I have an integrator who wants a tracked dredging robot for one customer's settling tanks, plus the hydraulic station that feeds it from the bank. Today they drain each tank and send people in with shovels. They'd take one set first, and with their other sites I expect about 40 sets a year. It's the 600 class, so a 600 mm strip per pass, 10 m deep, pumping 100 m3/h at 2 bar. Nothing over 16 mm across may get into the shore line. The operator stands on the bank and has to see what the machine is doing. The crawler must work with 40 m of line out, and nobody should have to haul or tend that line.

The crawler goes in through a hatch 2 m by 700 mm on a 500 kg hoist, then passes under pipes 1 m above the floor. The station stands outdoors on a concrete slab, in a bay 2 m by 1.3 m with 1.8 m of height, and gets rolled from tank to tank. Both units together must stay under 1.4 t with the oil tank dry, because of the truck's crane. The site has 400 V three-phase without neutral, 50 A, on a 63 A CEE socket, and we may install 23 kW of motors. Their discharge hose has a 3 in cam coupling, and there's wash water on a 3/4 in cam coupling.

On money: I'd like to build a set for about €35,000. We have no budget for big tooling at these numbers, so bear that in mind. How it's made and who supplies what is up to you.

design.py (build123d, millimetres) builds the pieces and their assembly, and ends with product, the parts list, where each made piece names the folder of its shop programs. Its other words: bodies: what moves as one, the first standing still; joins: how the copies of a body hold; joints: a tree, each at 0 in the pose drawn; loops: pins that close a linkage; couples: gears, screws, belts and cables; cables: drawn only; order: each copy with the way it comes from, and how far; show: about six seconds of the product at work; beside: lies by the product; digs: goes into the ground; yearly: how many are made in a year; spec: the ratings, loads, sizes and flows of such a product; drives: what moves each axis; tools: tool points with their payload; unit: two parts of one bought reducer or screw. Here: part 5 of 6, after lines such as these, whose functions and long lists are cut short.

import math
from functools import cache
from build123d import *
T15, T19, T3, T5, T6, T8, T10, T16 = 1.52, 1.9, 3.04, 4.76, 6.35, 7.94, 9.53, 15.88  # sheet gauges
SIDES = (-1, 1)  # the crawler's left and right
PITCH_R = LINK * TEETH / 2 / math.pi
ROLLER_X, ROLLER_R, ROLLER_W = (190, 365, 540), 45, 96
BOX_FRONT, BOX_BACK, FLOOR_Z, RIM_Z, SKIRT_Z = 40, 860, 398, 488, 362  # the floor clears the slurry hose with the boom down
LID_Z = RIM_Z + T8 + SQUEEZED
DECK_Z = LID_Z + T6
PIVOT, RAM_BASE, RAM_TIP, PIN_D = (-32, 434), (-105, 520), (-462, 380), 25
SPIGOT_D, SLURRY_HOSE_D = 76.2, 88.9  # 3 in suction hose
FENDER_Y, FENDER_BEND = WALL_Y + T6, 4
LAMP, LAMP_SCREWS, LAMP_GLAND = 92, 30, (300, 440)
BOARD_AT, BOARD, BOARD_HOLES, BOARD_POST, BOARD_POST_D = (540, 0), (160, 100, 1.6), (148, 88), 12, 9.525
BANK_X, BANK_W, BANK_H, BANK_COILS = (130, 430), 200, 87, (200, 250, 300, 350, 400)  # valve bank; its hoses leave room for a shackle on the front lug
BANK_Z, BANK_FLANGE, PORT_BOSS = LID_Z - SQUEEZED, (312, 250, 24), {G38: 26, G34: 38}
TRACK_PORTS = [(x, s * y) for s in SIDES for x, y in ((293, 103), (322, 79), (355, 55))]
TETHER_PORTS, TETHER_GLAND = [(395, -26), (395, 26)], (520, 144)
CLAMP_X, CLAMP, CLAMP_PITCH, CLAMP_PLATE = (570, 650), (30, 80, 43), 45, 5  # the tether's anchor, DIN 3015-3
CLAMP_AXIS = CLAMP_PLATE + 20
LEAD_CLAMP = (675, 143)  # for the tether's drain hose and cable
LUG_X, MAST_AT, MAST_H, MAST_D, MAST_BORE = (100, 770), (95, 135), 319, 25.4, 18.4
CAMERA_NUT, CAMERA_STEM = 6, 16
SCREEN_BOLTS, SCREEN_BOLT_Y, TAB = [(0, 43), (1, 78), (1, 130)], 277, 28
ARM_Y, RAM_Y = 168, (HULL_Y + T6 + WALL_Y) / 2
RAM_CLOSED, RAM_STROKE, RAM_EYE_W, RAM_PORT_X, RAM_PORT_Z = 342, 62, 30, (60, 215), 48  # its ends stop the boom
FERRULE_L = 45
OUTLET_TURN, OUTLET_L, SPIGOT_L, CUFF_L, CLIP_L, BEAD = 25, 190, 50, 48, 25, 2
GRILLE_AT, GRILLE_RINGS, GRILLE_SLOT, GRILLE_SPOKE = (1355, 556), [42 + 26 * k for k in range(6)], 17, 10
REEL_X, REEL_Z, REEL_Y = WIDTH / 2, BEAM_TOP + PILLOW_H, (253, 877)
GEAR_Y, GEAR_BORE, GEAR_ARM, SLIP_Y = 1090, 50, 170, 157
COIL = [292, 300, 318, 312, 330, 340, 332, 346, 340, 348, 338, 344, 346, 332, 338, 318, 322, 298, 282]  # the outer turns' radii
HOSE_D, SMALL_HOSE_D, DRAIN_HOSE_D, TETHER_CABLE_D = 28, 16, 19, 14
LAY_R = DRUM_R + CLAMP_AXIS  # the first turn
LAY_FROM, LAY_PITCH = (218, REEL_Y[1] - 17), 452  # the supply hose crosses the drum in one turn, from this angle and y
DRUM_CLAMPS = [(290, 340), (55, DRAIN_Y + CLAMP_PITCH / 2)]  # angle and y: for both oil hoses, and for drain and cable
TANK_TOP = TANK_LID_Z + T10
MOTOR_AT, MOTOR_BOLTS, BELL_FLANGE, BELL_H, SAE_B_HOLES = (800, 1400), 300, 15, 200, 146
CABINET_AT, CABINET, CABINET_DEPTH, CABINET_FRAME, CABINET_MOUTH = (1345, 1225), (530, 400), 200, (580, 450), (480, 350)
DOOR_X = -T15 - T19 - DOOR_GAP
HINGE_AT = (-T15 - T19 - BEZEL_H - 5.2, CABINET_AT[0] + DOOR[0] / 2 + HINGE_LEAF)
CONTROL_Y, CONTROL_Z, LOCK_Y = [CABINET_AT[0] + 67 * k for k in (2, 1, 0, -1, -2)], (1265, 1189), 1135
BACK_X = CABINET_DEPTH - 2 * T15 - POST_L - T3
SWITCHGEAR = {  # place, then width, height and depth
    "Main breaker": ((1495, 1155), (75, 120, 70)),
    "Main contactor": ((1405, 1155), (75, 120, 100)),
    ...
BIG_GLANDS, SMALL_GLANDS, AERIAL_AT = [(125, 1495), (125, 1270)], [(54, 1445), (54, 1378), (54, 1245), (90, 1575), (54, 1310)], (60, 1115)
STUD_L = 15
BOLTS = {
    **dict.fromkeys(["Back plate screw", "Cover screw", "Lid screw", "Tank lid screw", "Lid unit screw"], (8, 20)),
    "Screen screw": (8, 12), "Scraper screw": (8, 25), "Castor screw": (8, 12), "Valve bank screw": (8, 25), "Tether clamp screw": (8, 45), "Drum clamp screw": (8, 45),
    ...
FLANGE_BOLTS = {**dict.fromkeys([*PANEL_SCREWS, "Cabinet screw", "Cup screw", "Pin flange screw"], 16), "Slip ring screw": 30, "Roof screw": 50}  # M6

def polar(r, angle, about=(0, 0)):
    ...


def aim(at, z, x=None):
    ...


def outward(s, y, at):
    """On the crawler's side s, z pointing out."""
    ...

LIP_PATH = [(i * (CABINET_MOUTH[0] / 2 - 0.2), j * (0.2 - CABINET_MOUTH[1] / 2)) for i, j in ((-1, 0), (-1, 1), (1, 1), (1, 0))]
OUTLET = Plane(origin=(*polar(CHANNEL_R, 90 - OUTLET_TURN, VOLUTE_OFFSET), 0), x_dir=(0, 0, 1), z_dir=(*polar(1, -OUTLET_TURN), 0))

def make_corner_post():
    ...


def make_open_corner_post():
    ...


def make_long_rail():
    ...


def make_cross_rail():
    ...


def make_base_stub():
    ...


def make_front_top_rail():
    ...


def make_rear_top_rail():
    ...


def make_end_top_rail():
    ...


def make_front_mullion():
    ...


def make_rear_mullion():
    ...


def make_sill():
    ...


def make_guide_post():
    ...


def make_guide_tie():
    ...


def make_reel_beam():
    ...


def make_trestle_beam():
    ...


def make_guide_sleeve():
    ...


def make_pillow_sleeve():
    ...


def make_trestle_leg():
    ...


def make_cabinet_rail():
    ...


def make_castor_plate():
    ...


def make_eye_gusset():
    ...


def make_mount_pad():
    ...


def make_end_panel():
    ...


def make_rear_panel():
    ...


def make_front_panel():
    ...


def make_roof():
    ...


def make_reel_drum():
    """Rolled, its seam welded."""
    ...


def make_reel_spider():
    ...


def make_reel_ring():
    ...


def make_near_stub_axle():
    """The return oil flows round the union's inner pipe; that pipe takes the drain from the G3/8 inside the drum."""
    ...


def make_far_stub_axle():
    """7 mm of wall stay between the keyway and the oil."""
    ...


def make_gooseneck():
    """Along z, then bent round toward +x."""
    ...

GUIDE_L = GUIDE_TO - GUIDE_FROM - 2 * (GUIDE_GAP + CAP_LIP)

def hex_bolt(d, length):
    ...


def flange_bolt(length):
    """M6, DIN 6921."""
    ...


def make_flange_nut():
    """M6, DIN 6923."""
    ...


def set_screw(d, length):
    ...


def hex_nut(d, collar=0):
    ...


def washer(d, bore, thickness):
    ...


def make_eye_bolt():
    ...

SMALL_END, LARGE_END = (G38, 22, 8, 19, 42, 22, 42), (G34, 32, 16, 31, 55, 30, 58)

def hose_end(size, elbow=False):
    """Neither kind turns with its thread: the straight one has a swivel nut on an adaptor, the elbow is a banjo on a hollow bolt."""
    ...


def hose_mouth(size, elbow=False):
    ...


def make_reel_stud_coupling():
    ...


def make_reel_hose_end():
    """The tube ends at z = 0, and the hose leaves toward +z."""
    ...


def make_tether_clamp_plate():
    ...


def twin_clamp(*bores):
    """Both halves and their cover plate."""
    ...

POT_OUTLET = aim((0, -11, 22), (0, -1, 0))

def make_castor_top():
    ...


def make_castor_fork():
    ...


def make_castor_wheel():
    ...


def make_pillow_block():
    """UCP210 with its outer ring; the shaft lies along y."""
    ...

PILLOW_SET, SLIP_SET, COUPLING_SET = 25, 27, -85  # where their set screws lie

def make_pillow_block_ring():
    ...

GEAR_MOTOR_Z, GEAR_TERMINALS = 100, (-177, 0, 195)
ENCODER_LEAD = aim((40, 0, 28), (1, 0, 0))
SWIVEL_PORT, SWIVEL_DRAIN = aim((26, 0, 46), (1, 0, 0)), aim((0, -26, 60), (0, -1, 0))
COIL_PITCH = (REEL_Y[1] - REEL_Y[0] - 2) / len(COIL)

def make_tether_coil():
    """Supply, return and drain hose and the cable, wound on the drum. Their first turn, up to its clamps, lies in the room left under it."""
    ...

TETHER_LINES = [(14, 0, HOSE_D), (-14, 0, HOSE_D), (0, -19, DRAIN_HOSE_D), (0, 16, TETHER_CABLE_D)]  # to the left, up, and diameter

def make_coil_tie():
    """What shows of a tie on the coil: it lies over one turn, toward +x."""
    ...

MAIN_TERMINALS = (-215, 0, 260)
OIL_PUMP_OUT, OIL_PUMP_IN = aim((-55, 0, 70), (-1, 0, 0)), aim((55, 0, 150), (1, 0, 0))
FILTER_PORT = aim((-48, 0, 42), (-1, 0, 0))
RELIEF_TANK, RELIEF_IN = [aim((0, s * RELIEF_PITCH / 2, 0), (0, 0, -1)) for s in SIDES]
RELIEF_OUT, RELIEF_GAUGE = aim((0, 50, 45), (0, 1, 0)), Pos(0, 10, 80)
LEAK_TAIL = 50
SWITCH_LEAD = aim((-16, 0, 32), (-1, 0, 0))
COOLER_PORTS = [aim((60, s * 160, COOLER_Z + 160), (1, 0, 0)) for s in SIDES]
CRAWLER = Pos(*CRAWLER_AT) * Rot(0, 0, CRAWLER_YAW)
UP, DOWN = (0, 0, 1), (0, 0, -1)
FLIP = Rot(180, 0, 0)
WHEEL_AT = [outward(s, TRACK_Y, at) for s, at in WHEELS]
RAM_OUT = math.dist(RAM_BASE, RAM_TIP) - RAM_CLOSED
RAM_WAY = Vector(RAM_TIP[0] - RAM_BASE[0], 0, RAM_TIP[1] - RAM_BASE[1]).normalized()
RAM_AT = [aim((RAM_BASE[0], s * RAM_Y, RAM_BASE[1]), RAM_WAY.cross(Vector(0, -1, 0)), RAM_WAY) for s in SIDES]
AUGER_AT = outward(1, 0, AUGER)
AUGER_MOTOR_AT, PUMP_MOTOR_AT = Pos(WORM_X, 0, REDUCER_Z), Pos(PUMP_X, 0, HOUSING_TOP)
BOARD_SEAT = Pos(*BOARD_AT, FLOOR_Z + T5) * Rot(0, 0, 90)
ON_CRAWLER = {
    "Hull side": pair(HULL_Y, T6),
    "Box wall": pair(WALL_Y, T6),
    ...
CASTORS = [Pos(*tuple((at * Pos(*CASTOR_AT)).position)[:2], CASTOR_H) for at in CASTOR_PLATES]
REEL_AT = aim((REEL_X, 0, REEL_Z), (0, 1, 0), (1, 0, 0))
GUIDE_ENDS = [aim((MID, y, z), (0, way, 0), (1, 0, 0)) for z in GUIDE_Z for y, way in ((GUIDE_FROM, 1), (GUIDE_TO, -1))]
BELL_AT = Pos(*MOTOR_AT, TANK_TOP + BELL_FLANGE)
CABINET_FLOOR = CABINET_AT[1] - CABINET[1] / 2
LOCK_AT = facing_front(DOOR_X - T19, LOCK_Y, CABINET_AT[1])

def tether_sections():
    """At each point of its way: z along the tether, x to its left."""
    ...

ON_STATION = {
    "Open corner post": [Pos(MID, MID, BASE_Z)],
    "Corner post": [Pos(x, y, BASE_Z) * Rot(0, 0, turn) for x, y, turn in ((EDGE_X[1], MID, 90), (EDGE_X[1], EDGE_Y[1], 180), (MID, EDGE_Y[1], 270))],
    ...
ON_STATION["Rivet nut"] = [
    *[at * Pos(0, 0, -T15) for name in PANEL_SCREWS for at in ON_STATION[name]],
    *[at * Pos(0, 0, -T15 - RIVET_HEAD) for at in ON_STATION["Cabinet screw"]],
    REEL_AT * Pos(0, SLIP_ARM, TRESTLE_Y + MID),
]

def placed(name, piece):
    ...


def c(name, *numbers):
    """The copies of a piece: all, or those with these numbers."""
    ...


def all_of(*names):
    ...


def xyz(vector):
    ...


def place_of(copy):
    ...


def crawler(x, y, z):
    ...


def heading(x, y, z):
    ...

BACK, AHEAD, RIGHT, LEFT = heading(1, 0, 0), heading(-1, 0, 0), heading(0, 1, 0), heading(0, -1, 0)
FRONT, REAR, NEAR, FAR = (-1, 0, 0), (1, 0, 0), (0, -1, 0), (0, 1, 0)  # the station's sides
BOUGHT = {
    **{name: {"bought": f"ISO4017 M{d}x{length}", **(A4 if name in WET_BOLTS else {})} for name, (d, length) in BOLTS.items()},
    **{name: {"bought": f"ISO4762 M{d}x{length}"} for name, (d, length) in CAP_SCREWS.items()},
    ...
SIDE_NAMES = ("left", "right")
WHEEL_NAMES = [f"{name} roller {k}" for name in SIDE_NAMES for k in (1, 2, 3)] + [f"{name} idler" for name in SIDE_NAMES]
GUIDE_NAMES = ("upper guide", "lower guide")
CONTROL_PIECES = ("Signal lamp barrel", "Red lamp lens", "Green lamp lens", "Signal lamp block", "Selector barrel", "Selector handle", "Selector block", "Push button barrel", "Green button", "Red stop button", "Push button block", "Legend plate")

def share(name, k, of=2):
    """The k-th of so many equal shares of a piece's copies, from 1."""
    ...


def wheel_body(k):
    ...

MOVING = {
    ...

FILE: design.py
    "impeller": all_of("Pump shaft", "Pump key", "Impeller", "Impeller shim", "Impeller washer", "Impeller screw", "Seal rotor", "Thrust bearing inner ring", "Top bearing inner ring", "Pump coupling", "Pump motor shaft"),
    **{f"{name} sprocket": c("Travel drive hub", k) + c("Sprocket", k) + share("Sprocket screw", k) for k, name in enumerate(SIDE_NAMES, 1)},
    **{f"{name} barrel": c("Ram barrel", k) + share("Ram elbow", k) for k, name in enumerate(SIDE_NAMES, 1)},
    **{f"{name} rod": c("Ram rod", k) for k, name in enumerate(SIDE_NAMES, 1)},
    **{name: wheel_body(k) + share("Wheel bearing outer ring", k, 8) + share("Wheel seal", k, 8) for k, name in enumerate(WHEEL_NAMES, 1)},
    "reel": all_of("Reel drum", "Reel spider", "Reel ring", "Near stub axle", "Far stub axle", "Reel stud coupling", "Gooseneck", "Reel hose end", "Reel drain elbow", "Drum clamp plate", "Drum hose clamp", "Drum lead clamp", "Drum clamp screw", "Tether coil", "Coil tie", "Pillow block ring", "Reel set screw", "Reel key", "Reel circlip", "Reel gear sleeve", "Swivel stem", "Twin swivel stem", "Slip ring rotor"),
    **{name: c("Guide roller", k) + share("Guide cap", k) + share("Guide bearing outer ring", k) for k, name in enumerate(GUIDE_NAMES, 1)},
    "oil pump rotor": all_of("Main motor shaft", "Jaw coupling", "Coupling set screw", "Oil pump shaft"),
    "door": all_of("Cabinet door", "Door seal", "Hinge socket half", c("Earth stud", 1), "Door lock", "Door lock nut", *CONTROL_PIECES),
    "lock": all_of("Door lock plug", "Door lock cam", "Lock screw"),
    **{f"castor {k}": c("Castor fork", k) for k in range(1, 5)},
    **{f"castor wheel {k}": c("Castor wheel", k) for k in range(1, 5)},
}
MOVED = set(all_of(*MOVING.values()))
BODIES = {name: [copy for copy in all_of(*pieces) if copy not in MOVED] for name, pieces in (("station", ON_STATION), ("chassis", ON_CRAWLER))} | MOVING


def hinge(name, on, at, axis=None, moves=None, **words):
    """About the z of that place, unless an axis is given."""
    return {"name": name, "type": "hinge", "on": on, "moves": moves or name, "at": xyz(at.position), "axis": axis or xyz(at.z_axis.direction), **words}


JOINTS = [
    # Nothing guides the crawler: it drives and turns freely on the floor
    {"name": "travel", "type": "slide", "on": "station", "moves": "chassis", "at": crawler(0, 0, 0), "axis": AHEAD, "range": [0, 600], "lifts_off": True},
    *[hinge(f"{name} track", "chassis", place_of(f"Sprocket-{k}"), LEFT, f"{name} sprocket") for k, name in enumerate(SIDE_NAMES, 1)],
    *[hinge(name, "chassis", CRAWLER * at, LEFT) for name, at in zip(WHEEL_NAMES, WHEEL_AT)],
    hinge("lift", "chassis", CRAWLER * outward(1, 0, PIVOT), moves="boom", range=[-10.5, 25.5]),
    *[hinge(f"{name} barrel", "chassis", CRAWLER * at, RIGHT) for name, at in zip(SIDE_NAMES, RAM_AT)],
    *[{"name": f"{name} ram", "type": "slide", "on": f"{name} barrel", "moves": f"{name} rod", "at": xyz((CRAWLER * at).position), "axis": heading(*RAM_WAY), "range": [-RAM_OUT, RAM_STROKE - RAM_OUT]} for name, at in zip(SIDE_NAMES, RAM_AT)],
    hinge("auger", "boom", CRAWLER * AUGER_AT, LEFT),
    hinge("auger worm", "boom", CRAWLER * AUGER_MOTOR_AT),
    hinge("impeller", "boom", CRAWLER * PUMP_MOTOR_AT, DOWN),
    hinge("reel", "station", REEL_AT * Pos(0, 0, sum(REEL_Y) / 2)),
    *[hinge(name, "station", at * Pos(0, 0, GUIDE_L / 2)) for name, at in zip(GUIDE_NAMES, GUIDE_ENDS[::2])],
    hinge("oil pump", "station", BELL_AT, moves="oil pump rotor"),
    hinge("door", "station", Pos(*HINGE_AT, CABINET_AT[1]), DOWN, range=[0, 185], after={"lock": 90}, holds_by="hand"),
    hinge("lock", "door", LOCK_AT, range=[0, 90], holds_by=["Door lock-1", "Door lock plug-1"]),
    *[hinge(f"castor {k}", "station", at) for k, at in enumerate(CASTORS, 1)],
    *[hinge(f"castor wheel {k}", f"castor {k}", place_of(f"Castor wheel-{k}")) for k in range(1, 5)],
]


def crawl(distance):
    """The joints' values when the crawler has gone so far, and the reel has paid that out."""
    radii = {"left track": PITCH_R, "right track": PITCH_R, **dict.fromkeys(WHEEL_NAMES[:6], ROLLER_R), "reel": -COIL[2]}
    return {"travel": distance, **{name: round(math.degrees(distance / r)) for name, r in radii.items()}}


# ================================================================ joins
def join(kind, a, b):
    """The copies of the one piece, shared out in their order among those of the other."""
    a, b = all_of(a), all_of(b)
    count = max(len(a), len(b))
    return [[a[k * len(a) // count], b[k * len(b) // count], kind] for k in range(count)]


def weld(a, *others):
    return [pair for b in others for pair in join("weld", a, b)]


def weld_each(a, *others):
    return [[p, q, "weld"] for p in all_of(a) for q in all_of(*others)]


def press(a, *others):
    return [pair for b in others for pair in join("press", a, b)]


POSTS = all_of("Open corner post", "Corner post")  # round the station, from its near front corner
FRONT_POSTS, REAR_POSTS, NEAR_POSTS, FAR_POSTS = POSTS[::3], POSTS[1:3], POSTS[:2], POSTS[2:]
FLOOR_RAILS = c("Long rail", 3, 4)
RIVETED = [  # the tubes, in the order of the rivet nuts, and how many each takes
    *zip(NEAR_POSTS + c("End top rail", 1) + FAR_POSTS + c("End top rail", 2), (5, 5, 4, 5, 5, 4)),
    *zip(FRONT_POSTS + all_of("Front mullion", "Front top rail", "Sill"), (1, 5, 4, 3, 3)),
    *zip(REAR_POSTS + all_of("Rear mullion", "Rear top rail"), (5, 5, 4, 5)),
    *zip(all_of("Cabinet rail", "Trestle beam"), (2, 2, 1)),
]
JOINS = [
    *join("crimp", "Rivet nut", [tube for tube, count in RIVETED for _ in range(count)]),
    *weld("Earth stud", all_of("Cabinet door", c("Cabinet side", 1), c("Cabinet rail", 1))),
    *press("Slurry hose cuff", all_of("Volute", "Outlet pipe")),
    *join("clamp", "Slurry hose clip", "Slurry hose cuff"),
    *join("tie", "Coil tie", "Tether coil"),
    *join("glue", "Legend plate", "Cabinet door"),
    *join("glue", "Drive skirt", "Drive seat"),
    *press(all_of("Auger torque bush", "Reel torque bush"), all_of("Auger reducer case", "Reel gear motor")),
    *weld_each(c("Long rail", 1, 3) + c("Front top rail"), FRONT_POSTS),
    *weld_each(c("Long rail", 2, 4) + c("Rear top rail"), REAR_POSTS),
    *weld_each(c("Cross rail", 1, 3) + c("End top rail", 1), NEAR_POSTS),
    *weld_each(c("Cross rail", 2, 4) + c("End top rail", 2), FAR_POSTS),
    *weld_each(c("Cross rail", 5, 6, 7, 8, 9), FLOOR_RAILS),
    *weld("Base stub", c("Long rail", 1, 2) + c("Cross rail", 1, 2), FLOOR_RAILS + c("Cross rail", 3, 4)),
    *weld("Castor plate", POSTS, c("Long rail", 1, 2, 2, 1), c("Cross rail", 1, 1, 2, 2)),
    *weld(all_of("Front mullion", "Rear mullion"), FLOOR_RAILS, all_of("Front top rail", "Rear top rail"), "Reel beam"),
    *weld("Sill", "Open corner post", "Front mullion", "Guide post"),
    *weld("Guide tie", "Open corner post", "Guide post"),
    *weld("Trestle leg", c("Cross rail", 5), "Trestle beam"),
    *weld("Cabinet rail", "Front mullion", POSTS[3:]),
    *weld("Guide sleeve", all_of("Guide post", "Front mullion") * 2 + c("Reel beam")),
    *weld("Pillow sleeve", all_of("Trestle beam", "Reel beam")),
    *weld("Eye gusset", c("Front top rail") + c("Rear top rail", 1, 1) + c("Front top rail"), "End top rail"),
    *weld("Mount pad", c("Cross rail", 7, 9, 7, 8)),
    *weld("Reel spider", "Reel drum", "Reel ring", all_of("Near stub axle", "Far stub axle")),
    *weld("Drum clamp plate", "Reel drum"),
    *join("crimp", "Gooseneck", "Reel stud coupling"),
    *join("crimp", "Gooseneck", "Reel hose end"),
    *weld("Guide cap", "Guide roller"),
    *press("Guide bearing outer ring", "Guide cap"),
    *press("Guide bearing inner ring", "Guide stub"),
    *weld("Tank shell", "Tank front", "Tank back", "Tank baffle", "Tank foot", "Tank rim"),
    *weld("Tank rim", "Tank front", "Tank back"),
    *weld("Drain boss", "Tank front"),
    *weld("Cabinet shell", "Cabinet side", "Cabinet frame", "Cabinet post"),
    *weld("Cabinet frame", "Cabinet side", "Cabinet lip", "Cabinet bezel"),
    *weld("Cabinet bezel", "Hinge pin half"),
    *press("Hinge pin", "Hinge pin half"),
    *weld("Cabinet door", "Hinge socket half"),
    *join("glue", "Door seal", "Cabinet door"),
    *weld("Box floor", "Hull side", "Box wall", "Box end", "Pipe saddle", "Board post"),
    *weld_each("Box wall", "Box end", "Box rim"),
    *weld("Box end", "Box rim"),
    *weld_each("Hull side", "Cross tube", "Drive bridge", "Pipe saddle", c("Box end", 1)),
    *weld("Outlet pipe", "Pipe saddle", "Slurry coupling"),
    *weld("Fender", "Box wall", "Fender side"),
    *weld("Box lid", "Lifting lug", "Camera mast", "Tether clamp plate"),
    *weld_each("Cross tube", share("Track frame plate", 1)),
    *[pair for k in (1, 2) for pair in weld(share("Track frame plate", k), "Track frame top", "Screw plate")],
    *weld("Screw plate", "Track frame top"),
    *weld("Cover post", share("Track frame plate", 2)),
    *weld("Fork leg", "Fork back"),
    *weld("Idler disc", "Idler hub"),
    *press("Wheel bearing inner ring", all_of("Roller sleeve", "Idler sleeve")),
    *press(all_of("Track roller", "Idler hub"), "Wheel bearing outer ring", "Wheel seal"),
    *weld("Hood shell", "Hood cheek", "Duct side", "Duct floor", "Lift arm", "Ram lug", "Jet post"),
    *weld("Duct side", "Duct floor", "Tower back", "Drive seat", "Pump seat"),
    *weld("Pump seat", "Duct floor", "Tower back", "Lift arm"),
    *weld("Tower back", "Drive seat"),
    *weld("Pump seat", c("Ram lug", 1, 2)),
    *weld("Arm boss", "Lift arm"),
    *press("Pivot bush", "Arm boss"),
    *weld("Pin flange", "Pivot pin"),
    *weld("Screen tab", c("Hood cheek", 2, 1) * len(SCREEN_BOLTS)),
    *weld("Screen", "Screen bar", "Screen stile"),
    *weld_each("Screen bar", "Screen stile"),
    *weld("Jet pipe", "Jet post", "Jet cap", "Jet nozzle", "Jet hose tail"),
    *weld("Auger core", "Auger hub", all_of("Right hand flight", "Left hand flight")),
    *press("Bearing cup", "Auger seal"),
    *press("Auger bearing inner ring", "Auger shaft"),
    *press("Pump shaft", "Thrust bearing inner ring", "Top bearing inner ring", "Seal rotor"),
    *press("Seal seat", all_of("Pump cover", "Bearing housing")),
]


# ================================================================ order of assembly
def put(way, travel, *pieces):
    """Each piece is a step, with all its copies."""
    return [{"put": all_of(piece), "from": list(way), "travel": travel} for piece in pieces]


def singly(way, travel, *pieces):
    return put(way, travel, *[[copy] for copy in all_of(*pieces)])


def along_z(travel, *pieces):
    """Each copy comes along its own z, or against it if the travel is negative."""
    steps = []
    for piece in pieces:
        ways = {}
        for copy in all_of(piece):
            ways.setdefault(tuple(xyz(place_of(copy).z_axis.direction * math.copysign(1, travel))), []).append(copy)
        steps += [step for way, copies in ways.items() for step in put(way, abs(travel), copies)]
    return steps


def both_sides(travel, *pieces):
    """The first half of the copies from the crawler's left, the others from its right."""
    steps = []
    for piece in pieces:
        copies = all_of(piece)
        steps += put(LEFT, travel, copies[:len(copies) // 2]) + put(RIGHT, travel, copies[len(copies) // 2:])
    return steps


def by_path(piece, *moves):
    return [{"put": all_of(piece), "path": [xyz(Vector(*way) * length) for way, length in moves]}]


def group(name, way, travel, *steps):
    return [{"group": name, "steps": [step for part in steps for step in part]}, {"put": [f"@{name}"], "from": list(way), "travel": travel}]


def z_of(copy, sign=1):
    return xyz(place_of(copy).z_axis.direction * sign)


def x_of(copy):
    return xyz(place_of(copy).x_axis.direction)


def bearing(name, k):
    return c(f"{name} bearing inner ring", k) + c(f"{name} bearing outer ring", k)


def wheel_steps(k):
    out, ends = z_of(f"Wheel bearing inner ring-{2 * k - 1}"), (2 * k - 1, 2 * k)
    steps = singly(out, 120, wheel_body(k), all_of("Roller sleeve", "Idler sleeve")[k - 1:k])
    for end in ends:
        steps += put(z_of(f"Wheel bearing inner ring-{end}"), 40, bearing("Wheel", end), c("Wheel seal", end))
    return steps


def auger_half(k, flights):
    way = (LEFT, RIGHT)[k - 1]
    steps = put(way, 250, c("Auger core", k)) + put(z_of(f"Auger core-{k}", -1), 50, c("Auger hub", 2 * k - 1)) + put(way, 110, c("Auger hub", 2 * k))
    return group(f"auger half {k}", way, 250, steps, singly(way, 260, flights))


def guide_steps(k):
    steps = put(UP, 60, c("Guide roller", k))
    for end, way in ((2 * k - 1, NEAR), (2 * k, FAR)):
        steps += put(way, 40, c("Guide cap", end), bearing("Guide", end), c("Guide stub", end))
    return steps


CHASSIS_ORDER = [
    *put(UP, 100, "Cross tube"), *both_sides(100, "Hull side"), *put(BACK, 300, "Drive bridge"), *put(UP, 400, "Pipe saddle"), *put(AHEAD, 400, "Outlet pipe"), *put(BACK, 80, "Slurry coupling"),
    *put(UP, 300, "Box floor", "Box end", "Board post"), *both_sides(100, "Box wall"), *put(UP, 200, "Box rim"), *both_sides(100, "Fender", "Fender side"),
    *both_sides(200, share("Track frame plate", 1), "Screw plate", share("Track frame plate", 2), "Track frame top", "Cover post"),
    *along_z(60, c("Slurry hose cuff", 2), c("Slurry hose clip", 2)), *put(BACK, 750, "Tension nut", "Tension screw"),
    *put(LEFT, 320, c("Travel drive case", 1) + c("Travel drive hub", 1)), *put(RIGHT, 320, c("Travel drive case", 2) + c("Travel drive hub", 2)),
    *[step for k, way in ((1, RIGHT), (2, LEFT)) for copy in share("Drive screw", k) for step in by_path([copy], (way, 113), (BACK, 300))], *along_z(120, "Drive elbow"), *both_sides(120, "Sprocket", "Sprocket screw"),
    *[step for k in range(1, 7) for step in group(WHEEL_NAMES[k - 1], DOWN, 120, wheel_steps(k))],
    *[step for k in (1, 2) for step in group(f"fork {k}", AHEAD, 320, put(BACK, 50, c("Fork back", k)), put(AHEAD, 50, share("Fork leg", k)), group(WHEEL_NAMES[k + 5], AHEAD, 170, wheel_steps(k + 6)))],
    *put(DOWN, 120, c("Axle shim")[:12]), *put(AHEAD, 150, c("Axle shim")[12:]), *along_z(170, "Axle bolt"), *along_z(28, "Axle nut"),
    {"put": c("Rubber track"), "in_place": "wound"},
    *both_sides(50, "Track cover", "Cover screw"),
    *by_path(c("Lamp gland", 1), (LEFT, 12), (DOWN, 110), (LEFT, 150)), *by_path(c("Lamp gland", 2), (RIGHT, 12), (DOWN, 110), (RIGHT, 150)),
    *along_z(80, all_of("Lamp", "Lamp glass")), *[step for k, way in ((1, LEFT), (2, RIGHT)) for step in by_path(share("Lamp screw", k), (z_of("Lamp screw-1"), 20), (BACK, 100), (DOWN, 100), (way, 160))],
    *singly(BACK, 250, "Counterweight plate"), *put(UP, 150, "Counterweight screw"), *by_path("Counterweight nut", (DOWN, 20), (BACK, 200)),
    *put(UP, 200, "Valve driver board", "Board screw", "Lid gasket"),
    *group("lid", UP, 250, put(UP, 100, "Box lid", "Lifting lug", "Camera mast", "Tether clamp plate"), put(DOWN, 100, "Bank gasket", "Valve bank", "Mast gland"),
           put(UP, 100, "Valve bank screw", "Small lid elbow", "Large lid elbow", "Small lid hose end", "Large lid hose end", "Tether gland", "Camera nut", "Camera"), along_z(80, "Water coupling", "Water coupling nut")),
    *put(UP, 120, "Lid seal washer", "Lid screw", "Tether clamp", "Lead clamp", "Tether clamp screw"),
]
PUMP_STEPS = [
    *put(UP, 50, "Bearing housing"),
    *group("pump spindle", UP, 270, put(UP, 50, "Pump shaft"), put(DOWN, 150, bearing("Thrust", 1)), put(UP, 100, "Bearing spacer"), put(UP, 70, bearing("Top", 1)), put(BACK, 30, c("Pump key", 2))),
    *put(UP, 100, "Housing circlip", "Pump coupling"), *put(DOWN, 120, c("Seal seat", 2) + c("Seal rotor") + c("Seal seat", 1), "Oil room o ring", "Pump cover", c("Plug o ring", 2)), *[step for k, way in enumerate((BACK, RIGHT, AHEAD, LEFT), 1) for step in by_path(c("Housing screw", k), (UP, 35), (way, 100))],
    *put(DOWN, 50, "Impeller shim"), *put(BACK, 130, c("Pump key", 1)), *put(DOWN, 50, "Impeller", "Impeller washer", "Impeller screw"), *put(DOWN, 100, "Volute"), *put(UP, 40, "Pump cover screw"),
    *group("pump inlet", DOWN, 60, put(DOWN, 50, "Wear plate"), put(UP, 30, c("Plug o ring", 1))),
    *along_z(60, c("Slurry hose cuff", 1), c("Slurry hose clip", 1)), *put(UP, 60, "Motor o ring", all_of("Pump motor", "Pump motor shaft")), *singly(UP, 35, "Pump motor screw"), *along_z(40, "Pump motor hose end", "Pump motor elbow", "Oil nipple", "Oil vent plug"),
]

BOOM_STEPS = [
    *put(UP, 50, "Hood shell"), *both_sides(50, "Hood cheek"), *put(BACK, 400, "Duct side"), *put(BACK, 400, "Duct floor"), *put(UP, 280, "Tower back"), *put(BACK, 300, "Pump seat", "Lift arm"),
    *put(UP, 200, "Drive seat", "Ram lug", "Jet post"), *both_sides(100, "Arm boss"), *along_z(60, "Pivot bush"), *put(LEFT, 450, "Jet pipe"), *put(RIGHT, 30, "Jet cap"), *along_z(70, "Jet nozzle", "Jet hose tail", "Screen tab"),
    *along_z(40, "Scraper"), *along_z(240, "Scraper screw"), *along_z(40, "Scraper nut"),
    *group("auger", AHEAD, 320, put(UP, 50, "Auger shaft"), put(x_of("Auger key-2"), 30, c("Auger key", 3, 4)), put(LEFT, 360, all_of("Auger reducer case", "Auger reducer wheel", "Auger reducer worm")), put(UP, 50, "Auger torque bush"),
           by_path(c("Auger key", 1, 2, 5, 6), (x_of("Auger key-1"), 150)), auger_half(1, "Right hand flight"), auger_half(2, "Left hand flight"), both_sides(60, "Auger circlip")),
    *[step for k, way, inside, shims in ((1, LEFT, RIGHT, [c("Auger shim", 1), c("Auger shim", 2)]), (2, RIGHT, LEFT, [])) for step in [
        *group(f"cup {k}", way, 70, put(way, 50, c("Bearing cup", k)), put(inside, 50, c("Auger seal", k))), *put(way, 70, *shims[:1], bearing("Auger", k), c("Auger bearing circlip", k), *shims[1:]),
        *group(f"cover {k}", way, 50, put(way, 50, c("Bearing cover", k)), put(inside, 30, c("Cover o ring", k)))]],
    *both_sides(30, "Cup screw"), *by_path("Auger torque bolt", (UP, 62), (AHEAD, 120)), *by_path("Auger torque nut", (DOWN, 25), (AHEAD, 160)),
    *by_path("Drive skirt", (UP, 45), (AHEAD, 200)),
    *put(UP, 150, "Reducer o ring", all_of("Auger motor", "Auger motor shaft")), *put(UP, 220, "Auger motor screw"), *put(UP, 50, "Auger motor elbow"),
    *group("screen", AHEAD, 150, put(AHEAD, 50, "Screen", "Screen stile", "Screen bar")), *along_z(40, "Screen screw"),
    *put(UP, 220, "Seal oil pot"), *by_path("Oil pot nut", (DOWN, 20), (LEFT, 60), (BACK, 150)), *group("slurry pump", BACK, 400, PUMP_STEPS), *put(DOWN, 200, "Pump seat screw"),
]
CRAWLER_ORDER = [
    *CHASSIS_ORDER,
    *group("boom", AHEAD, 300, BOOM_STEPS),
    *[step for k, way in ((1, LEFT), (2, RIGHT)) for step in group(f"pivot pin {k}", way, 220, put(way, 50, c("Pivot pin", k), c("Pin flange", k)))],
    *both_sides(130, "Pin flange screw"),
    *[step for k in (1, 2) for step in put(UP, 150, c("Ram barrel", k) + c("Ram rod", k))],
    *put(UP, 150, "Ram spacer"), *along_z(220, "Ram pin"), *along_z(-10, "Ram pin circlip"), *along_z(60, "Ram elbow"),
]
REEL_STEPS = [
    *put(UP, 50, "Reel drum"), *put(NEAR, 50, c("Reel spider", 1), c("Reel ring", 1), "Near stub axle"), *put(FAR, 50, c("Reel spider", 2), c("Reel ring", 2), "Far stub axle"), *along_z(30, "Drum clamp plate", "Reel stud coupling"),
    *[step for k, way in ((1, NEAR), (2, FAR)) for step in by_path(c("Gooseneck", k), (z_of(f"Gooseneck-{k}"), 30), (way, 250))], *along_z(30, "Reel hose end"),
    *by_path("Reel drain elbow", (FAR, 20), (x_of("Reel drain elbow-1"), 110), (NEAR, 120)), *along_z(60, "Drum hose clamp", "Drum lead clamp", "Drum clamp screw"),
    {"put": c("Tether coil"), "in_place": "wound"},
    {"put": c("Coil tie"), "in_place": "tied"},
    *put(NEAR, 130, all_of("Slip ring rotor", "Slip ring stator"), c("Pillow block", 1) + c("Pillow block ring", 1)),
    *put(FAR, 260, c("Pillow block", 2) + c("Pillow block ring", 2)), *put(FRONT, 120, "Reel set screw"), *put(FAR, 200, c("Reel circlip", 1)), *put(REAR, 120, "Reel key"),
    *put(FAR, 200, all_of("Reel gear motor", "Reel encoder", "Reel gear sleeve"), c("Reel circlip", 2), "Reel torque bush"),
]
POWER_PACK_STEPS = [
    *put(UP, 50, "Tank shell"), *put(FRONT, 50, "Tank front", "Drain boss"), *put(REAR, 50, "Tank back"), *put(DOWN, 50, "Tank foot"),
    *put(UP, 540, "Tank baffle"), *put(UP, 50, "Tank rim"),
    *put(FRONT, 50, "Drain plug", "Level gauge o ring", "Level gauge", "Level gauge seal", "Level gauge screw"), {"put": c("Level gauge nut"), "path": [[100, 0, 0], [0, 0, 500]]}, *put(UP, 50, "Tank gasket"),
    *group("tank lid", UP, 460, put(UP, 250, "Tank lid", "Bell housing"),
           group("main motor", UP, 250, put(UP, 50, all_of("Main motor", "Main motor shaft")), put(DOWN, 90, "Jaw coupling"), put(FRONT, 50, "Coupling set screw")), singly(UP, 62, "Main motor screw"), put(DOWN, 220, "Main motor nut"),
           put(DOWN, 180, all_of("Oil pump", "Oil pump shaft")), put(DOWN, 250, "Oil pump screw"), along_z(100, "Suction strainer"),
           put(UP, 250, "Return filter"), put(UP, 60, "Relief block", "Pressure gauge", "Filler breather"), put(UP, 150, "Lid unit screw"),
           put(DOWN, 60, "Relief pipe"), put(UP, 320, "Drain inlet", "Tank switch")),
    *put(UP, 120, "Tank lid screw"),
]
CONTROL_CAPS = all_of("Red lamp lens", "Green lamp lens", "Selector handle", "Green button", "Red stop button")
STATION_ORDER = [
    *put(UP, 50, "Castor plate", POSTS),
    *put(UP, 1500, c("Long rail", 1, 2), c("Cross rail", 1, 2), "Base stub", FLOOR_RAILS, c("Cross rail", 3, 4), c("Cross rail", 5, 6, 7, 8, 9), "Mount pad", all_of("Front mullion", "Rear mullion")),
    *put(UP, 1200, "Sill", "Guide post", "Guide tie", "Trestle leg", "Trestle beam", "Reel beam"), *put(UP, 60, "Pillow sleeve"), *along_z(-60, "Guide sleeve"), *put(FRONT, 60, "Cabinet rail"),
    *put(UP, 60, all_of("Front top rail", "Rear top rail"), "End top rail", "Eye gusset"), *put(DOWN, 40, c("Earth stud", 3)), *along_z(30, "Rivet nut"),
    *[step for k in range(1, 5) for step in put(DOWN, 50, c("Castor top", k) + c("Castor fork", k) + c("Castor wheel", k))], *put(DOWN, 20, "Castor screw"),
    *group("reel", UP, 1100, REEL_STEPS),
    *put(UP, 120, "Pillow washer", "Pillow bolt"), *by_path(c("Pillow nut", 1, 2), (DOWN, 60), (NEAR, 200)), *put(DOWN, 60, c("Pillow nut", 3, 4)), *put(FAR, 100, "Reel torque bolt"), *put(NEAR, 20, "Reel torque nut"), *along_z(30, "Slip ring screw"),
    *put(NEAR, 260, all_of("Twin swivel stem", "Twin swivel body")), *put(FAR, 100, all_of("Swivel stem", "Swivel body")),
    *[step for k, name in enumerate(GUIDE_NAMES, 1) for step in group(name, FRONT, 80, guide_steps(k))], *along_z(140, "Guide screw"),
    *put(UP, 1320, "Oil cooler"), *group("power pack", REAR, 800, POWER_PACK_STEPS), *singly(UP, 30, "Foot screw"),
    *put(FRONT, 80, "Front panel", "Front panel screw"),
    *group("control box", FRONT, 260, put(FRONT, 50, "Cabinet shell"), put(FAR, 50, c("Cabinet side", 1)), put(NEAR, 300, c("Earth stud", 2)), put(NEAR, 50, c("Cabinet side", 2)), put(FRONT, 220, "Cabinet post", "Cabinet frame", c("Cabinet lip", 1), c("Cabinet lip", 2), "Cabinet bezel", "Hinge pin half")),
    *[step for k, way in ((1, UP), (2, DOWN)) for step in by_path(share("Cabinet screw", k), (way, 50), (FRONT, 120))], *along_z(40, "Big gland", "Small gland", "Aerial", "Big gland nut"),
    *by_path(c("Small gland nut", 1, 2, 3, 4, 5), (UP, 50), (NEAR, 30), (FRONT, 180)), *by_path(c("Small gland nut", 6), (UP, 50), (FAR, 30), (FRONT, 180)),
    *group("switchgear", FRONT, 200, put(FRONT, 50, "Back plate", *SWITCHGEAR), put(FRONT, 120, "Switchgear screw")), *put(FRONT, 200, "Back plate screw"),
    {"group": "door", "steps": [
        *put(FRONT, 60, "Cabinet door", "Hinge socket half", "Legend plate"), *put(REAR, 30, c("Earth stud", 1), "Door seal"),
        *put(FRONT, 60, all_of("Signal lamp barrel", "Selector barrel", "Push button barrel") + CONTROL_CAPS, all_of("Door lock", "Door lock plug")),
        *put(REAR, 60, all_of("Signal lamp block", "Selector block", "Push button block"), "Door lock nut", "Door lock cam", "Lock screw")]},
    {"put": ["@door"], "turn": {"at": [-T15, CABINET_AT[0] + LIP_PATH[0][0] + T19, CABINET_AT[1]], "axis": UP, "angle": 4}, "path": [[0, 13, 0], [-80, 0, 0]]}, *put(UP, 50, "Hinge pin"),
    *along_z(60, "Roof", "Roof screw"), *along_z(20, "Roof nut"), *along_z(60, "Eye bolt", "End panel", "End panel screw", "Rear panel", "Rear panel screw"),
    *put(UP, 150, "Mains plug", "Radio remote"),
]


# ================================================================ hoses and cables
# Each ends at the mouth of its fitting or terminal; cores, and the clips of the water and seal oil hoses, aren't drawn
def cable(d, finish, start, *stops):
    """The ends are (body, place), z pointing away from the part; between them (body, point), passed smoothly."""
    route = [start, *stops]
    points = [at.position if isinstance(at, Location) else Vector(*at) for _, at in route]
    through = []
    for k, (body, at) in enumerate(route):
        if isinstance(at, Location):
            way = at.z_axis.direction * (-1 if k == len(route) - 1 else 1)
        else:
            way = (points[k + 1] - points[k]).normalized() + (points[k] - points[k - 1]).normalized()
        through.append([body, xyz(points[k]), xyz(way.normalized())])
    return {"d": d, "finish": finish, "through": through}


def via(body, *points):
    return [(body, p if body in ("station", "reel", "door") else crawler(*p)) for p in points]


def mouth(name, k):
    """Where the hose leaves a hose end."""
    copy = f"{name}-{k}"
    size = LARGE_END if "G3/4" in BOUGHT[name]["bought"] else SMALL_END
    return next(body for body, copies in BODIES.items() if copy in copies), place_of(copy) * hose_mouth(size, "elbow" in name)


def tail(body, copy, port, length=40):
    return body, place_of(copy) * port * Pos(0, 0, length)


def aboard(at, way, body="chassis"):
    return body, CRAWLER * aim(at, way)


def ashore(at, way, body="station"):
    return body, aim(at, way)


def terminal(name, s, y=0, x=135):
    """On top of a unit of the switchgear (s = 1) or under it."""
    (middle, z), (_, h, _) = SWITCHGEAR[name]
    return ashore((x, middle + y, z + s * h / 2), (0, 0, s))


def beside(name, s):
    """On the far side of such a unit (s = 1) or on its near side."""
    (middle, z), (w, _, _) = SWITCHGEAR[name]
    return ashore((140, middle + s * w / 2, z), (0, s, 0))


def on_earth_bar(up):
    (y, z), (_, _, depth) = SWITCHGEAR["Earth bar"]
    return ashore((BACK_X - depth, y, z + up), FRONT)


BLOCK_X = DOOR_X + 34  # the terminals of the door's contact blocks


def on_stop_button(k, aside=0):
    return ashore((BLOCK_X, CONTROL_Y[k] + aside, CONTROL_Z[1] - 20), DOWN, "door")


def on_reel(angle, r, y):
    x, z = polar(r, angle, (REEL_X, REEL_Z))
    return (x, y, z)


def on_drum(angle, y, slope=0, r=LAY_R, rise=0):
    """A line of the first turn, the way it is wound; slope: toward the far end; rise: away from the drum."""
    x, z = polar(1, angle + 90 - rise)
    return ashore(on_reel(angle, r, y), (x, slope, z), "reel")


def anchored(k, s):
    """Through the near (s = -1) or far bore of a clamp on the drum, and on up into the coil."""
    angle, y = DRUM_CLAMPS[k]
    body, end = on_drum(angle + 100, y + s * CLAMP_PITCH / 2, r=LAY_R + 31, rise=8)
    return [on_drum(angle, y + s * CLAMP_PITCH / 2), on_drum(angle + 50, y + s * CLAMP_PITCH / 2, r=LAY_R + 8, rise=4), (body, end * FLIP)]


def swept(start, toward, radius, *angles):
    """Places on an arc that leaves a hose's end, and bends toward that angle about it."""
    body, at = start
    return [start, *[(body, at * Rot(0, 0, toward) * Pos(radius, 0) * Rot(0, angle, 0) * Pos(-radius, 0)) for angle in angles]]


def off_coil(left, up):
    """Where a line of the tether leaves the coil."""
    return ashore(on_reel(125, COIL[2] - COIL_PITCH / 2 + up, REEL_Y[0] + 1 + 2.5 * COIL_PITCH - left), (-0.85, 0.25, -0.42))


def on_board(x, y, way):
    return "chassis", CRAWLER * BOARD_SEAT * aim((x, y, BOARD_POST + BOARD[2] + 4), way)


def through_clamps(y, first=BOX_BACK, last=CLAMP_X[0]):
    return [aboard((x, y, DECK_Z + CLAMP_AXIS), (-1, 0, 0)) for x in (first, last - CLAMP[0] / 2)]


def through_gland(at, length=30):
    return [ashore((*at, CABINET_FLOOR + 9), DOWN), ashore((*at, CABINET_FLOOR - length), DOWN)]


def into_gland(at, aside):
    """Where some cores of a cable leave it, inside the box."""
    return ashore((at[0], at[1] + aside, CABINET_FLOOR + 7), UP)


HOSE, LEAD, WIRE, EARTH = "#17181a rubber", "black rubber", "#7d8286 plastic", "#8fb030 plastic"


def tether(k):
    """One of its four lines, from the coil to the crawler's stern."""
    left, up, _ = TETHER_LINES[k]
    return [off_coil(left, up), *[("station", at * Pos(left, up)) for at in tether_sections()]]


def tether_tie(at):
    laps = [(0, -35), (0, 45), (3, 90), (1, 135), (1, 215), (2, 270), (0, -45)]  # a line, and where on its round
    places = [aim((*polar(TETHER_LINES[k][2] / 2 + 1.5, angle, TETHER_LINES[k][:2]), 0), (*polar(1, angle + 90), 0)) for k, angle in laps]
    return cable(3, "white plastic", *[("station", at * place) for place in places[:-1]], ("station", at * places[-1] * FLIP))


LAMP_LEADS = [[(616, -55, 420), (590, -135, 416), (480, -150, 414)], [(462, 5, 412), (455, 110, 409)]]
# The oil hoses are compact, SAE 100R17, 21 MPa. Least bend radii: 55 for DN8, 65 for DN10, and 80 for the pump motor's DN16, which is of the high-flex kind
CRAWLER_HOSES = [
    *[cable(24, HOSE, mouth("Pump motor hose end", k), *via("boom", (0, s * 40, 880)), *via("chassis", (165, s * 44, 795)), mouth("Large lid hose end", k)) for k, s in enumerate(SIDES, 1)],
    cable(SMALL_HOSE_D, HOSE, mouth("Pump motor elbow", 1), *via("chassis", (20, -84, 700), (205, -90, 715), (270, -25, 640)), mouth("Small lid hose end", 7)),
    *[cable(SMALL_HOSE_D, HOSE, mouth("Auger motor elbow", k), *via("boom", (-290, s * 52, 600), (-180, s * 84, 622)), *via("chassis", (-50, s * 58, 660), (75, s * 44, 672)), mouth("Small lid hose end", 4 + k)) for k, s in enumerate(SIDES, 1)],
    *[cable(14, HOSE, mouth("Ram elbow", 2 * k - 1), *via("chassis", (-20, s * 126, 638), (100, s * 92, 635)), mouth("Small lid hose end", 2 * k - 1)) for k, s in enumerate(SIDES, 1)],
    *[cable(14, HOSE, mouth("Ram elbow", 2 * k), *via(f"{SIDE_NAMES[k - 1]} barrel", (-205, s * RAM_Y, 602)), *via("chassis", (-40, s * 125, 675), (145, s * 95, 665)), mouth("Small lid hose end", 2 * k)) for k, s in enumerate(SIDES, 1)],
    *[cable(SMALL_HOSE_D, HOSE, mouth("Small lid elbow", k), *[aboard((x, 0.9 * y, DECK_Z + 22), (1, 0, 0)) for x in (560, 820)], *via("chassis", (890, y, 496), (912, y, 420), (882, y, 310)), mouth("Drive elbow", k)) for k, (_, y) in enumerate(TRACK_PORTS, 1)],
    cable(26, HOSE, tail("boom", "Jet hose tail-1", Location(), FERRULE_L), *via("chassis", (-170, -255, 635), (120, -215, 645), (470, -170, 555)), tail("chassis", "Water coupling-1", FLIP, 50)),
    # Corrugated hose, good for R 200, with 797 between the pump's spigot and the outlet pipe. Its bow takes up the boom's stroke
    cable(SLURRY_HOSE_D, "#3b4046 rubber", tail("boom", "Volute-1", OUTLET.location, OUTLET_L), *via("chassis", (115, -19, 316), (230, -56, 265), (355, -53, 220), (465, -27, 220), (600, 8, 278), (680, 5, 314)), tail("chassis", "Outlet pipe-1", FLIP, 0)),
    cable(8, "clear", tail("boom", "Seal oil pot-1", POT_OUTLET, 10), *via("boom", (-298, -130, 410), (-262, -84, 399)), tail("boom", "Oil nipple-1", Location(), 16)),
]
LAY_SLOPE = LAY_PITCH / (2 * math.pi * LAY_R)
# Least bend radii: 200 for the DN19 hoses under pressure (EN 857 2SC); 110 for the station's DN19 return hoses and 70 for the DN12 drain (EN 854 2TE)
STATION_HOSES = [
    cable(HOSE_D, HOSE, tail("station", "Oil pump-1", OIL_PUMP_OUT), *via("station", (602, 1400, 515), (527, 1400, 592)), tail("station", "Relief block-1", RELIEF_IN)),
    cable(HOSE_D, HOSE, tail("station", "Relief block-1", RELIEF_OUT), *via("station", (511, 1633, 858), (522, 1690, 1025), (531, 1616, 1173), (538, 1476, 1226), (545, 1326, 1170), (549, 1236, 1029)), tail("station", "Swivel body-1", SWIVEL_PORT)),
    cable(HOSE_D, HOSE, tail("station", "Twin swivel body-1", SWIVEL_PORT), *via("station", (860, 55, 760), (990, 130, 450), (1010, 500, 300), (990, 900, 295), (780, 1080, 340), (480, 1110, 560), (310, 1165, 680)), tail("station", "Oil cooler-1", COOLER_PORTS[0])),
    cable(HOSE_D, HOSE, tail("station", "Oil cooler-1", COOLER_PORTS[1]), ashore((254, 1564, 750), (0.52, 0.7, 0.49)), tail("station", "Return filter-1", FILTER_PORT)),
    cable(HOSE_D, HOSE, tail("reel", "Reel hose end-1", Location(), LARGE_END[4]), on_drum(254, 306, LAY_SLOPE / 2), *anchored(0, -1)),
    cable(HOSE_D, HOSE, tail("reel", "Reel hose end-2", Location(), LARGE_END[4]), *[on_drum(LAY_FROM[0] + 36 * k, LAY_FROM[1] - LAY_PITCH * k / 10, -LAY_SLOPE) for k in range(1, 11)], on_drum(254, 374, -LAY_SLOPE / 2), *anchored(0, 1)),
    *[cable(HOSE_D, HOSE, *tether(k - 1), *via("chassis", (1380, s * 22, 330), (1080, s * 22, 510)), *through_clamps(s * CLAMP_PITCH / 2), mouth("Large lid elbow", k)) for k, s in enumerate(SIDES, 1)],
    cable(DRAIN_HOSE_D, HOSE, *tether(2), *via("chassis", (1375, 30, 290), (1080, 100, 490)), *through_clamps(LEAD_CLAMP[1] - CLAMP_PITCH / 2, last=LEAD_CLAMP[0]), *via("chassis", (539, 105, 568), (394, 32, 632)), mouth("Small lid hose end", 8)),
    cable(DRAIN_HOSE_D, HOSE, *swept(mouth("Reel drain elbow", 1), -90, 108.6, 40, 80, 120, 155), *anchored(1, -1)),
    cable(DRAIN_HOSE_D, HOSE, tail("station", "Twin swivel body-1", SWIVEL_DRAIN), *via("station", (620, 35, 560), (880, 70, 330), (970, 480, 275), (945, 880, 275), (858, 1022, 380), (848, 1094, 697), (769, 1166, 872)), tail("station", "Drain inlet-1", Location(), LEAK_TAIL)),
]
LEADS = [
    cable(27, LEAD, tail("station", "Mains plug-1", FLIP, 0), *via("station", (1050, 1520, 30), (500, 1560, 48), (290, 1560, 200), (290, 1500, 520), (215, 1470, 800)), ashore((*BIG_GLANDS[0], CABINET_FLOOR - 45), UP), terminal("Main breaker", -1, x=125)),
    cable(10, WIRE, terminal("Main breaker", 1, -15), *via("station", (135, 1445, 1252)), terminal("Main contactor", 1, 5)),
    cable(10, WIRE, terminal("Main contactor", -1), *via("station", (135, 1366, 1054)), terminal("Soft starter", -1, 30)),
    cable(24, LEAD, terminal("Soft starter", -1, -28, 125), *through_gland(BIG_GLANDS[1], 45)[1:], *via("station", (195, 1293, 892), (310, 1339, 925), (398, 1384, 1003)), ashore((MOTOR_AT[0] + MAIN_TERMINALS[0] - 70, MOTOR_AT[1], TANK_TOP + BELL_FLANGE + MAIN_TERMINALS[2]), FRONT)),
    cable(5, WIRE, terminal("Main breaker", 1, 5, 120), *via("station", (112, 1440, 1252), (112, 1225, 1248)), terminal("Branch breaker", -1, 10, 122)),
    cable(5, WIRE, terminal("Branch breaker", -1, -14, 140), terminal("Power supply", 1, -18, 140)),
    cable(5, WIRE, terminal("Branch breaker", 1, -8), *via("station", (135, 1189, 1394)), terminal("Fan relay", 1, -11)),
    cable(7, EARTH, into_gland(BIG_GLANDS[0], 17), terminal("Earth bar", -1, x=149)),
    # This lead, the stop chain and the controls' lead each hang in a loop beside the hinges, which pays out as the door opens
    cable(5, EARTH, on_earth_bar(12), *via("station", (88, 1550, 1150), (80, 1552, 1075), (52, 1558, 1045), (24, 1560, 1075)), *via("door", (24, 1560, 1120)), tail("door", "Earth stud-1", Location(), STUD_L)),
    cable(5, EARTH, ashore((149, 1560, 1135), FAR), tail("station", "Earth stud-2", Location(), STUD_L)),
    cable(5, EARTH, on_earth_bar(-15), *via("station", (98, 1570, 1105)), *through_gland(SMALL_GLANDS[3]), *via("station", (55, 1582, 935)), tail("station", "Earth stud-3", Location(), STUD_L)),
    cable(5, WIRE, terminal("Reel contactor", 1), *via("station", (135, 1460, 1402), (135, 1270, 1395)), terminal("Fan relay", 1)),
    cable(5, WIRE, terminal("Power supply", 1, 18, 145), *via("station", (145, 1245, 1250)), terminal("Radio controller", -1, -62, 145)),
    cable(4, WIRE, terminal("Safety relay", -1, 0, 148), terminal("Main contactor", 1, 25, 148)),
    cable(4, WIRE, terminal("Radio controller", -1, -35, 148), terminal("Soft starter", 1, 18, 148)),
    *[cable(4, WIRE, beside(a, 1), beside(b, -1)) for a, b in (("Fan relay", "Radio controller"), ("Radio controller", "Safety relay"), ("Safety relay", "Reel contactor"))],
    cable(9, LEAD, terminal("Reel contactor", -1, -10, 110), *via("station", (72, 1462, 1230), (54, 1445, 1150)), *through_gland(SMALL_GLANDS[0]), *via("station", (130, 1400, 950), (260, 1260, 1010), (300, 1190, 1075)), ashore((REEL_X + GEAR_TERMINALS[0], GEAR_Y + 45, REEL_Z + GEAR_TERMINALS[2]), FAR)),
    cable(9, LEAD, terminal("Fan relay", -1, 10, 120), *via("station", (72, 1243, 1235), (54, 1245, 1150)), *through_gland(SMALL_GLANDS[2]), *via("station", (150, 1255, 870), (208, 1330, 740)), ashore((208, GRILLE_AT[0], GRILLE_AT[1] + 55), UP)),
    cable(9, LEAD, terminal("Radio controller", -1, 20, 128), *via("station", (72, 1374, 1235), (54, 1378, 1150)), *through_gland(SMALL_GLANDS[1]), *via("station", (105, 1345, 905), (120, 1290, 800), (260, 1080, 680), (270, 900, 300), (270, 330, 290), (265, 135, 520), (285, 125, 820), (380, 125, 882)), ashore((REEL_X - 54, SLIP_Y + 10, REEL_Z), (-1, -0.5, 0))),
    cable(4, WIRE, terminal("Safety relay", -1, 0, 105), *via("station", (72, 1425, 1235), (56, 1392, 1150)), into_gland(SMALL_GLANDS[1], 6)),  # the tether's 24 V
    cable(4, WIRE, terminal("Radio controller", -1, 55, 122), *via("station", (75, 1412, 1245), (54, 1430, 1150)), into_gland(SMALL_GLANDS[0], -6)),  # the bus to the reel's inverter
    cable(7, LEAD, terminal("Radio controller", -1, -15, 128), *via("station", (72, 1318, 1235), (54, 1310, 1150)), *through_gland(SMALL_GLANDS[4]), *via("station", (75, 1290, 900), (170, 1235, 800), (300, 1228, 775)), tail("station", "Tank switch-1", SWITCH_LEAD, 0)),
    cable(4, LEAD, terminal("Radio controller", 1, -50, 118), *via("station", (100, 1255, 1402), (75, 1150, 1390), (62, 1117, 1280)), into_gland(AERIAL_AT, 0)),
    # The stop chain: both red buttons' two NC contacts, in series, straight to the safety relay
    cable(6, WIRE, terminal("Safety relay", 1, 0, 100), *via("station", (80, 1482, 1402), (60, 1538, 1310), (52, 1538, 1125)), *via("door", (32, 1495, 1068), (BLOCK_X, 1435, 1095)), on_stop_button(1, 6)),
    cable(6, WIRE, on_stop_button(1, -6), *via("door", (BLOCK_X, CONTROL_Y[2], 1135), (BLOCK_X, CONTROL_Y[3], 1135)), on_stop_button(4)),
    cable(TETHER_CABLE_D, LEAD, ashore(on_reel(270, 36, SLIP_Y + SLIP_SET), DOWN, "reel"), *via("reel", on_reel(276, 120, 188), on_reel(298, 205, 205)), on_drum(330, 255, 0.6, 222), on_drum(0, 318, 0.35, 210), on_drum(30, 346, 0.05, 219, 4), *anchored(1, 1)),
    cable(6, LEAD, tail("station", "Reel encoder-1", ENCODER_LEAD, 0), ashore((REEL_X + GEAR_TERMINALS[0] - 65, GEAR_Y, REEL_Z + GEAR_TERMINALS[2]), FRONT)),
    cable(8, WIRE, terminal("Radio controller", 1, 50, 128), *via("station", (120, 1450, 1408), (112, 1570, 1360), (104, 1584, 1250), (58, 1584, 1212)), *via("door", (22, 1548, 1245)), ashore((BLOCK_X, CONTROL_Y[0] + 15, CONTROL_Z[0]), FAR, "door")),
    *[cable(4, WIRE, ashore((BLOCK_X, a - 15, z), NEAR, "door"), ashore((BLOCK_X, b + 15, z), FAR, "door")) for z in CONTROL_Z for a, b in zip(CONTROL_Y, CONTROL_Y[1:])],
    cable(6, WIRE, ashore((BLOCK_X, CONTROL_Y[0], CONTROL_Z[0] - 20), DOWN, "door"), ashore((BLOCK_X, CONTROL_Y[0], CONTROL_Z[1] + 20), UP, "door")),
    cable(TETHER_CABLE_D, LEAD, *tether(3), *via("chassis", (1385, 25, 365), (1080, 135, 530)), *through_clamps(LEAD_CLAMP[1] + CLAMP_PITCH / 2, last=LEAD_CLAMP[0]), aboard((608, 161, 582), UP), aboard((564, 153, 628), (-1, 0, 0)), aboard((*TETHER_GLAND, 582), DOWN), aboard((*TETHER_GLAND, DECK_Z - 7), UP)),
    cable(8, WIRE, aboard((*TETHER_GLAND, DECK_Z - 7), DOWN), *via("chassis", (528, 130, 445)), on_board(BOARD[0] / 2 - 2, 0, (1, 0, 0))),
    cable(10, WIRE, on_board(2 - BOARD[0] / 2, 0, (-1, 0, 0)), *via("chassis", (539, -114, 447), (532, -97, 484), (514, -23, 463)), aboard((BANK_X[1] + 15, 0, BANK_Z - 55), (1, 0, 0))),
    *[cable(6, LEAD, on_board(-20, s * (BOARD[1] / 2 - 2), (0, s, 0)), *via("chassis", *LAMP_LEADS[k - 1], (335, s * 162, 424)), aboard((LAMP_GLAND[0], s * (FENDER_Y - 9), LAMP_GLAND[1]), (0, s, 0)), aboard((LAMP_GLAND[0], s * (FENDER_Y + 22), LAMP_GLAND[1]), (0, s, 0)), *via("chassis", (240, s * 250, 425), (140, s * 246, 415)), tail("chassis", f"Lamp-{k}", FLIP, 12)) for k, s in enumerate(SIDES, 1)],
    cable(7, LEAD, tail("chassis", "Camera-1", FLIP, CAMERA_STEM), aboard((*MAST_AT, LID_Z - 22), DOWN), *via("chassis", (140, 132, 416), (230, 125, 413), (400, 116, 416), (446, 98, 424), (462, 52, 424)), on_board(35, BOARD[1] / 2 - 2, (0, 1, 0))),
]

if __name__ == "__main__":
    assembly = Compound(children=[
        *placed("Open corner post", make_open_corner_post()),  # Open corner post
        *placed("Corner post", make_corner_post()),  # Corner post
        *placed("Long rail", make_long_rail()),  # Long rail
        *placed("Cross rail", make_cross_rail()),  # Cross rail
        *placed("Base stub", make_base_stub()),  # Base stub
        *placed("Front top rail", make_front_top_rail()),  # Front top rail
        *placed("Rear top rail", make_rear_top_rail()),  # Rear top rail
        *placed("End top rail", make_end_top_rail()),  # End top rail
        *placed("Front mullion", make_front_mullion()),  # Front mullion
        *placed("Rear mullion", make_rear_mullion()),  # Rear mullion
        *placed("Sill", make_sill()),  # Sill
        *placed("Guide post", make_guide_post()),  # Guide post
        *placed("Guide tie", make_guide_tie()),  # Guide tie
        *placed("Reel beam", make_reel_beam()),  # Reel beam
        *placed("Trestle beam", make_trestle_beam()),  # Trestle beam
        *placed("Trestle leg", make_trestle_leg()),  # Trestle leg
        *placed("Cabinet rail", make_cabinet_rail()),  # Cabinet rail
        *placed("Guide sleeve", make_guide_sleeve()),  # Guide sleeve
        *placed("Pillow sleeve", make_pillow_sleeve()),  # Pillow sleeve
        *placed("Castor plate", make_castor_plate()),  # Castor plate
        *placed("Eye gusset", make_eye_gusset()),  # Eye gusset
        *placed("Mount pad", make_mount_pad()),  # Mount pad
        *placed("Castor top", make_castor_top()),  # Castor top
        *placed("Castor fork", make_castor_fork()),  # Castor fork
        *placed("Castor wheel", make_castor_wheel()),  # Castor wheel
        *placed("Castor screw", hex_bolt(*BOLTS["Castor screw"])),  # Castor screw
        *placed("End panel", make_end_panel()),  # End panel
        *placed("Front panel", make_front_panel()),  # Front panel
        *placed("Rear panel", make_rear_panel()),  # Rear panel
        *placed("Roof", make_roof()),  # Roof
        *placed("End panel screw", flange_bolt(FLANGE_BOLTS["End panel screw"])),  # End panel screw
        *placed("Front panel screw", flange_bolt(FLANGE_BOLTS["Front panel screw"])),  # Front panel screw
        *placed("Rear panel screw", flange_bolt(FLANGE_BOLTS["Rear panel screw"])),  # Rear panel screw
        *placed("Roof screw", flange_bolt(FLANGE_BOLTS["Roof screw"])),  # Roof screw
        *placed("Roof nut", make_flange_nut()),  # Roof nut
        *placed("Eye bolt", make_eye_bolt()),  # Eye bolt
        *placed("Reel drum", make_reel_drum()),  # Reel drum
        *placed("Reel spider", make_reel_spider()),  # Reel spider
        *placed("Reel ring", make_reel_ring()),  # Reel ring
        *placed("Near stub axle", make_near_stub_axle()),  # Near stub axle
        *placed("Far stub axle", make_far_stub_axle()),  # Far stub axle
        *placed("Reel stud coupling", make_reel_stud_coupling()),  # Reel stud coupling
        *placed("Gooseneck", make_gooseneck()),  # Gooseneck
        *placed("Reel hose end", make_reel_hose_end()),  # Reel hose end
        *placed("Reel drain elbow", hose_end(SMALL_END, True)),  # Reel drain elbow
        *placed("Drum clamp plate", make_tether_clamp_plate()),  # Drum clamp plate
        *placed("Drum hose clamp", twin_clamp(HOSE_D, HOSE_D)),  # Drum hose clamp
        *placed("Drum lead clamp", twin_clamp(DRAIN_HOSE_D, TETHER_CABLE_D)),  # Drum lead clamp
        *placed("Drum clamp screw", hex_bolt(*BOLTS["Drum clamp screw"])),  # Drum clamp screw
        *placed("Tether coil", make_tether_coil()),  # Tether coil
        *placed("Coil tie", make_coil_tie()),  # Coil tie
        *placed("Pillow block", make_pillow_block()),  # Pillow block
        *placed("Pillow block ring", make_pillow_block_ring()),  # Pillow block ring
        *placed("Reel set screw", set_screw(8, 8)),  # Reel set screw
        *placed("Pillow washer", washer(30, 17, 3)),  # Pillow washer
        *placed("Pillow bolt", hex_bolt(*BOLTS["Pillow bolt"])),  # Pillow bolt
        *placed("Pillow nut", hex_nut(16)),  # Pillow nut
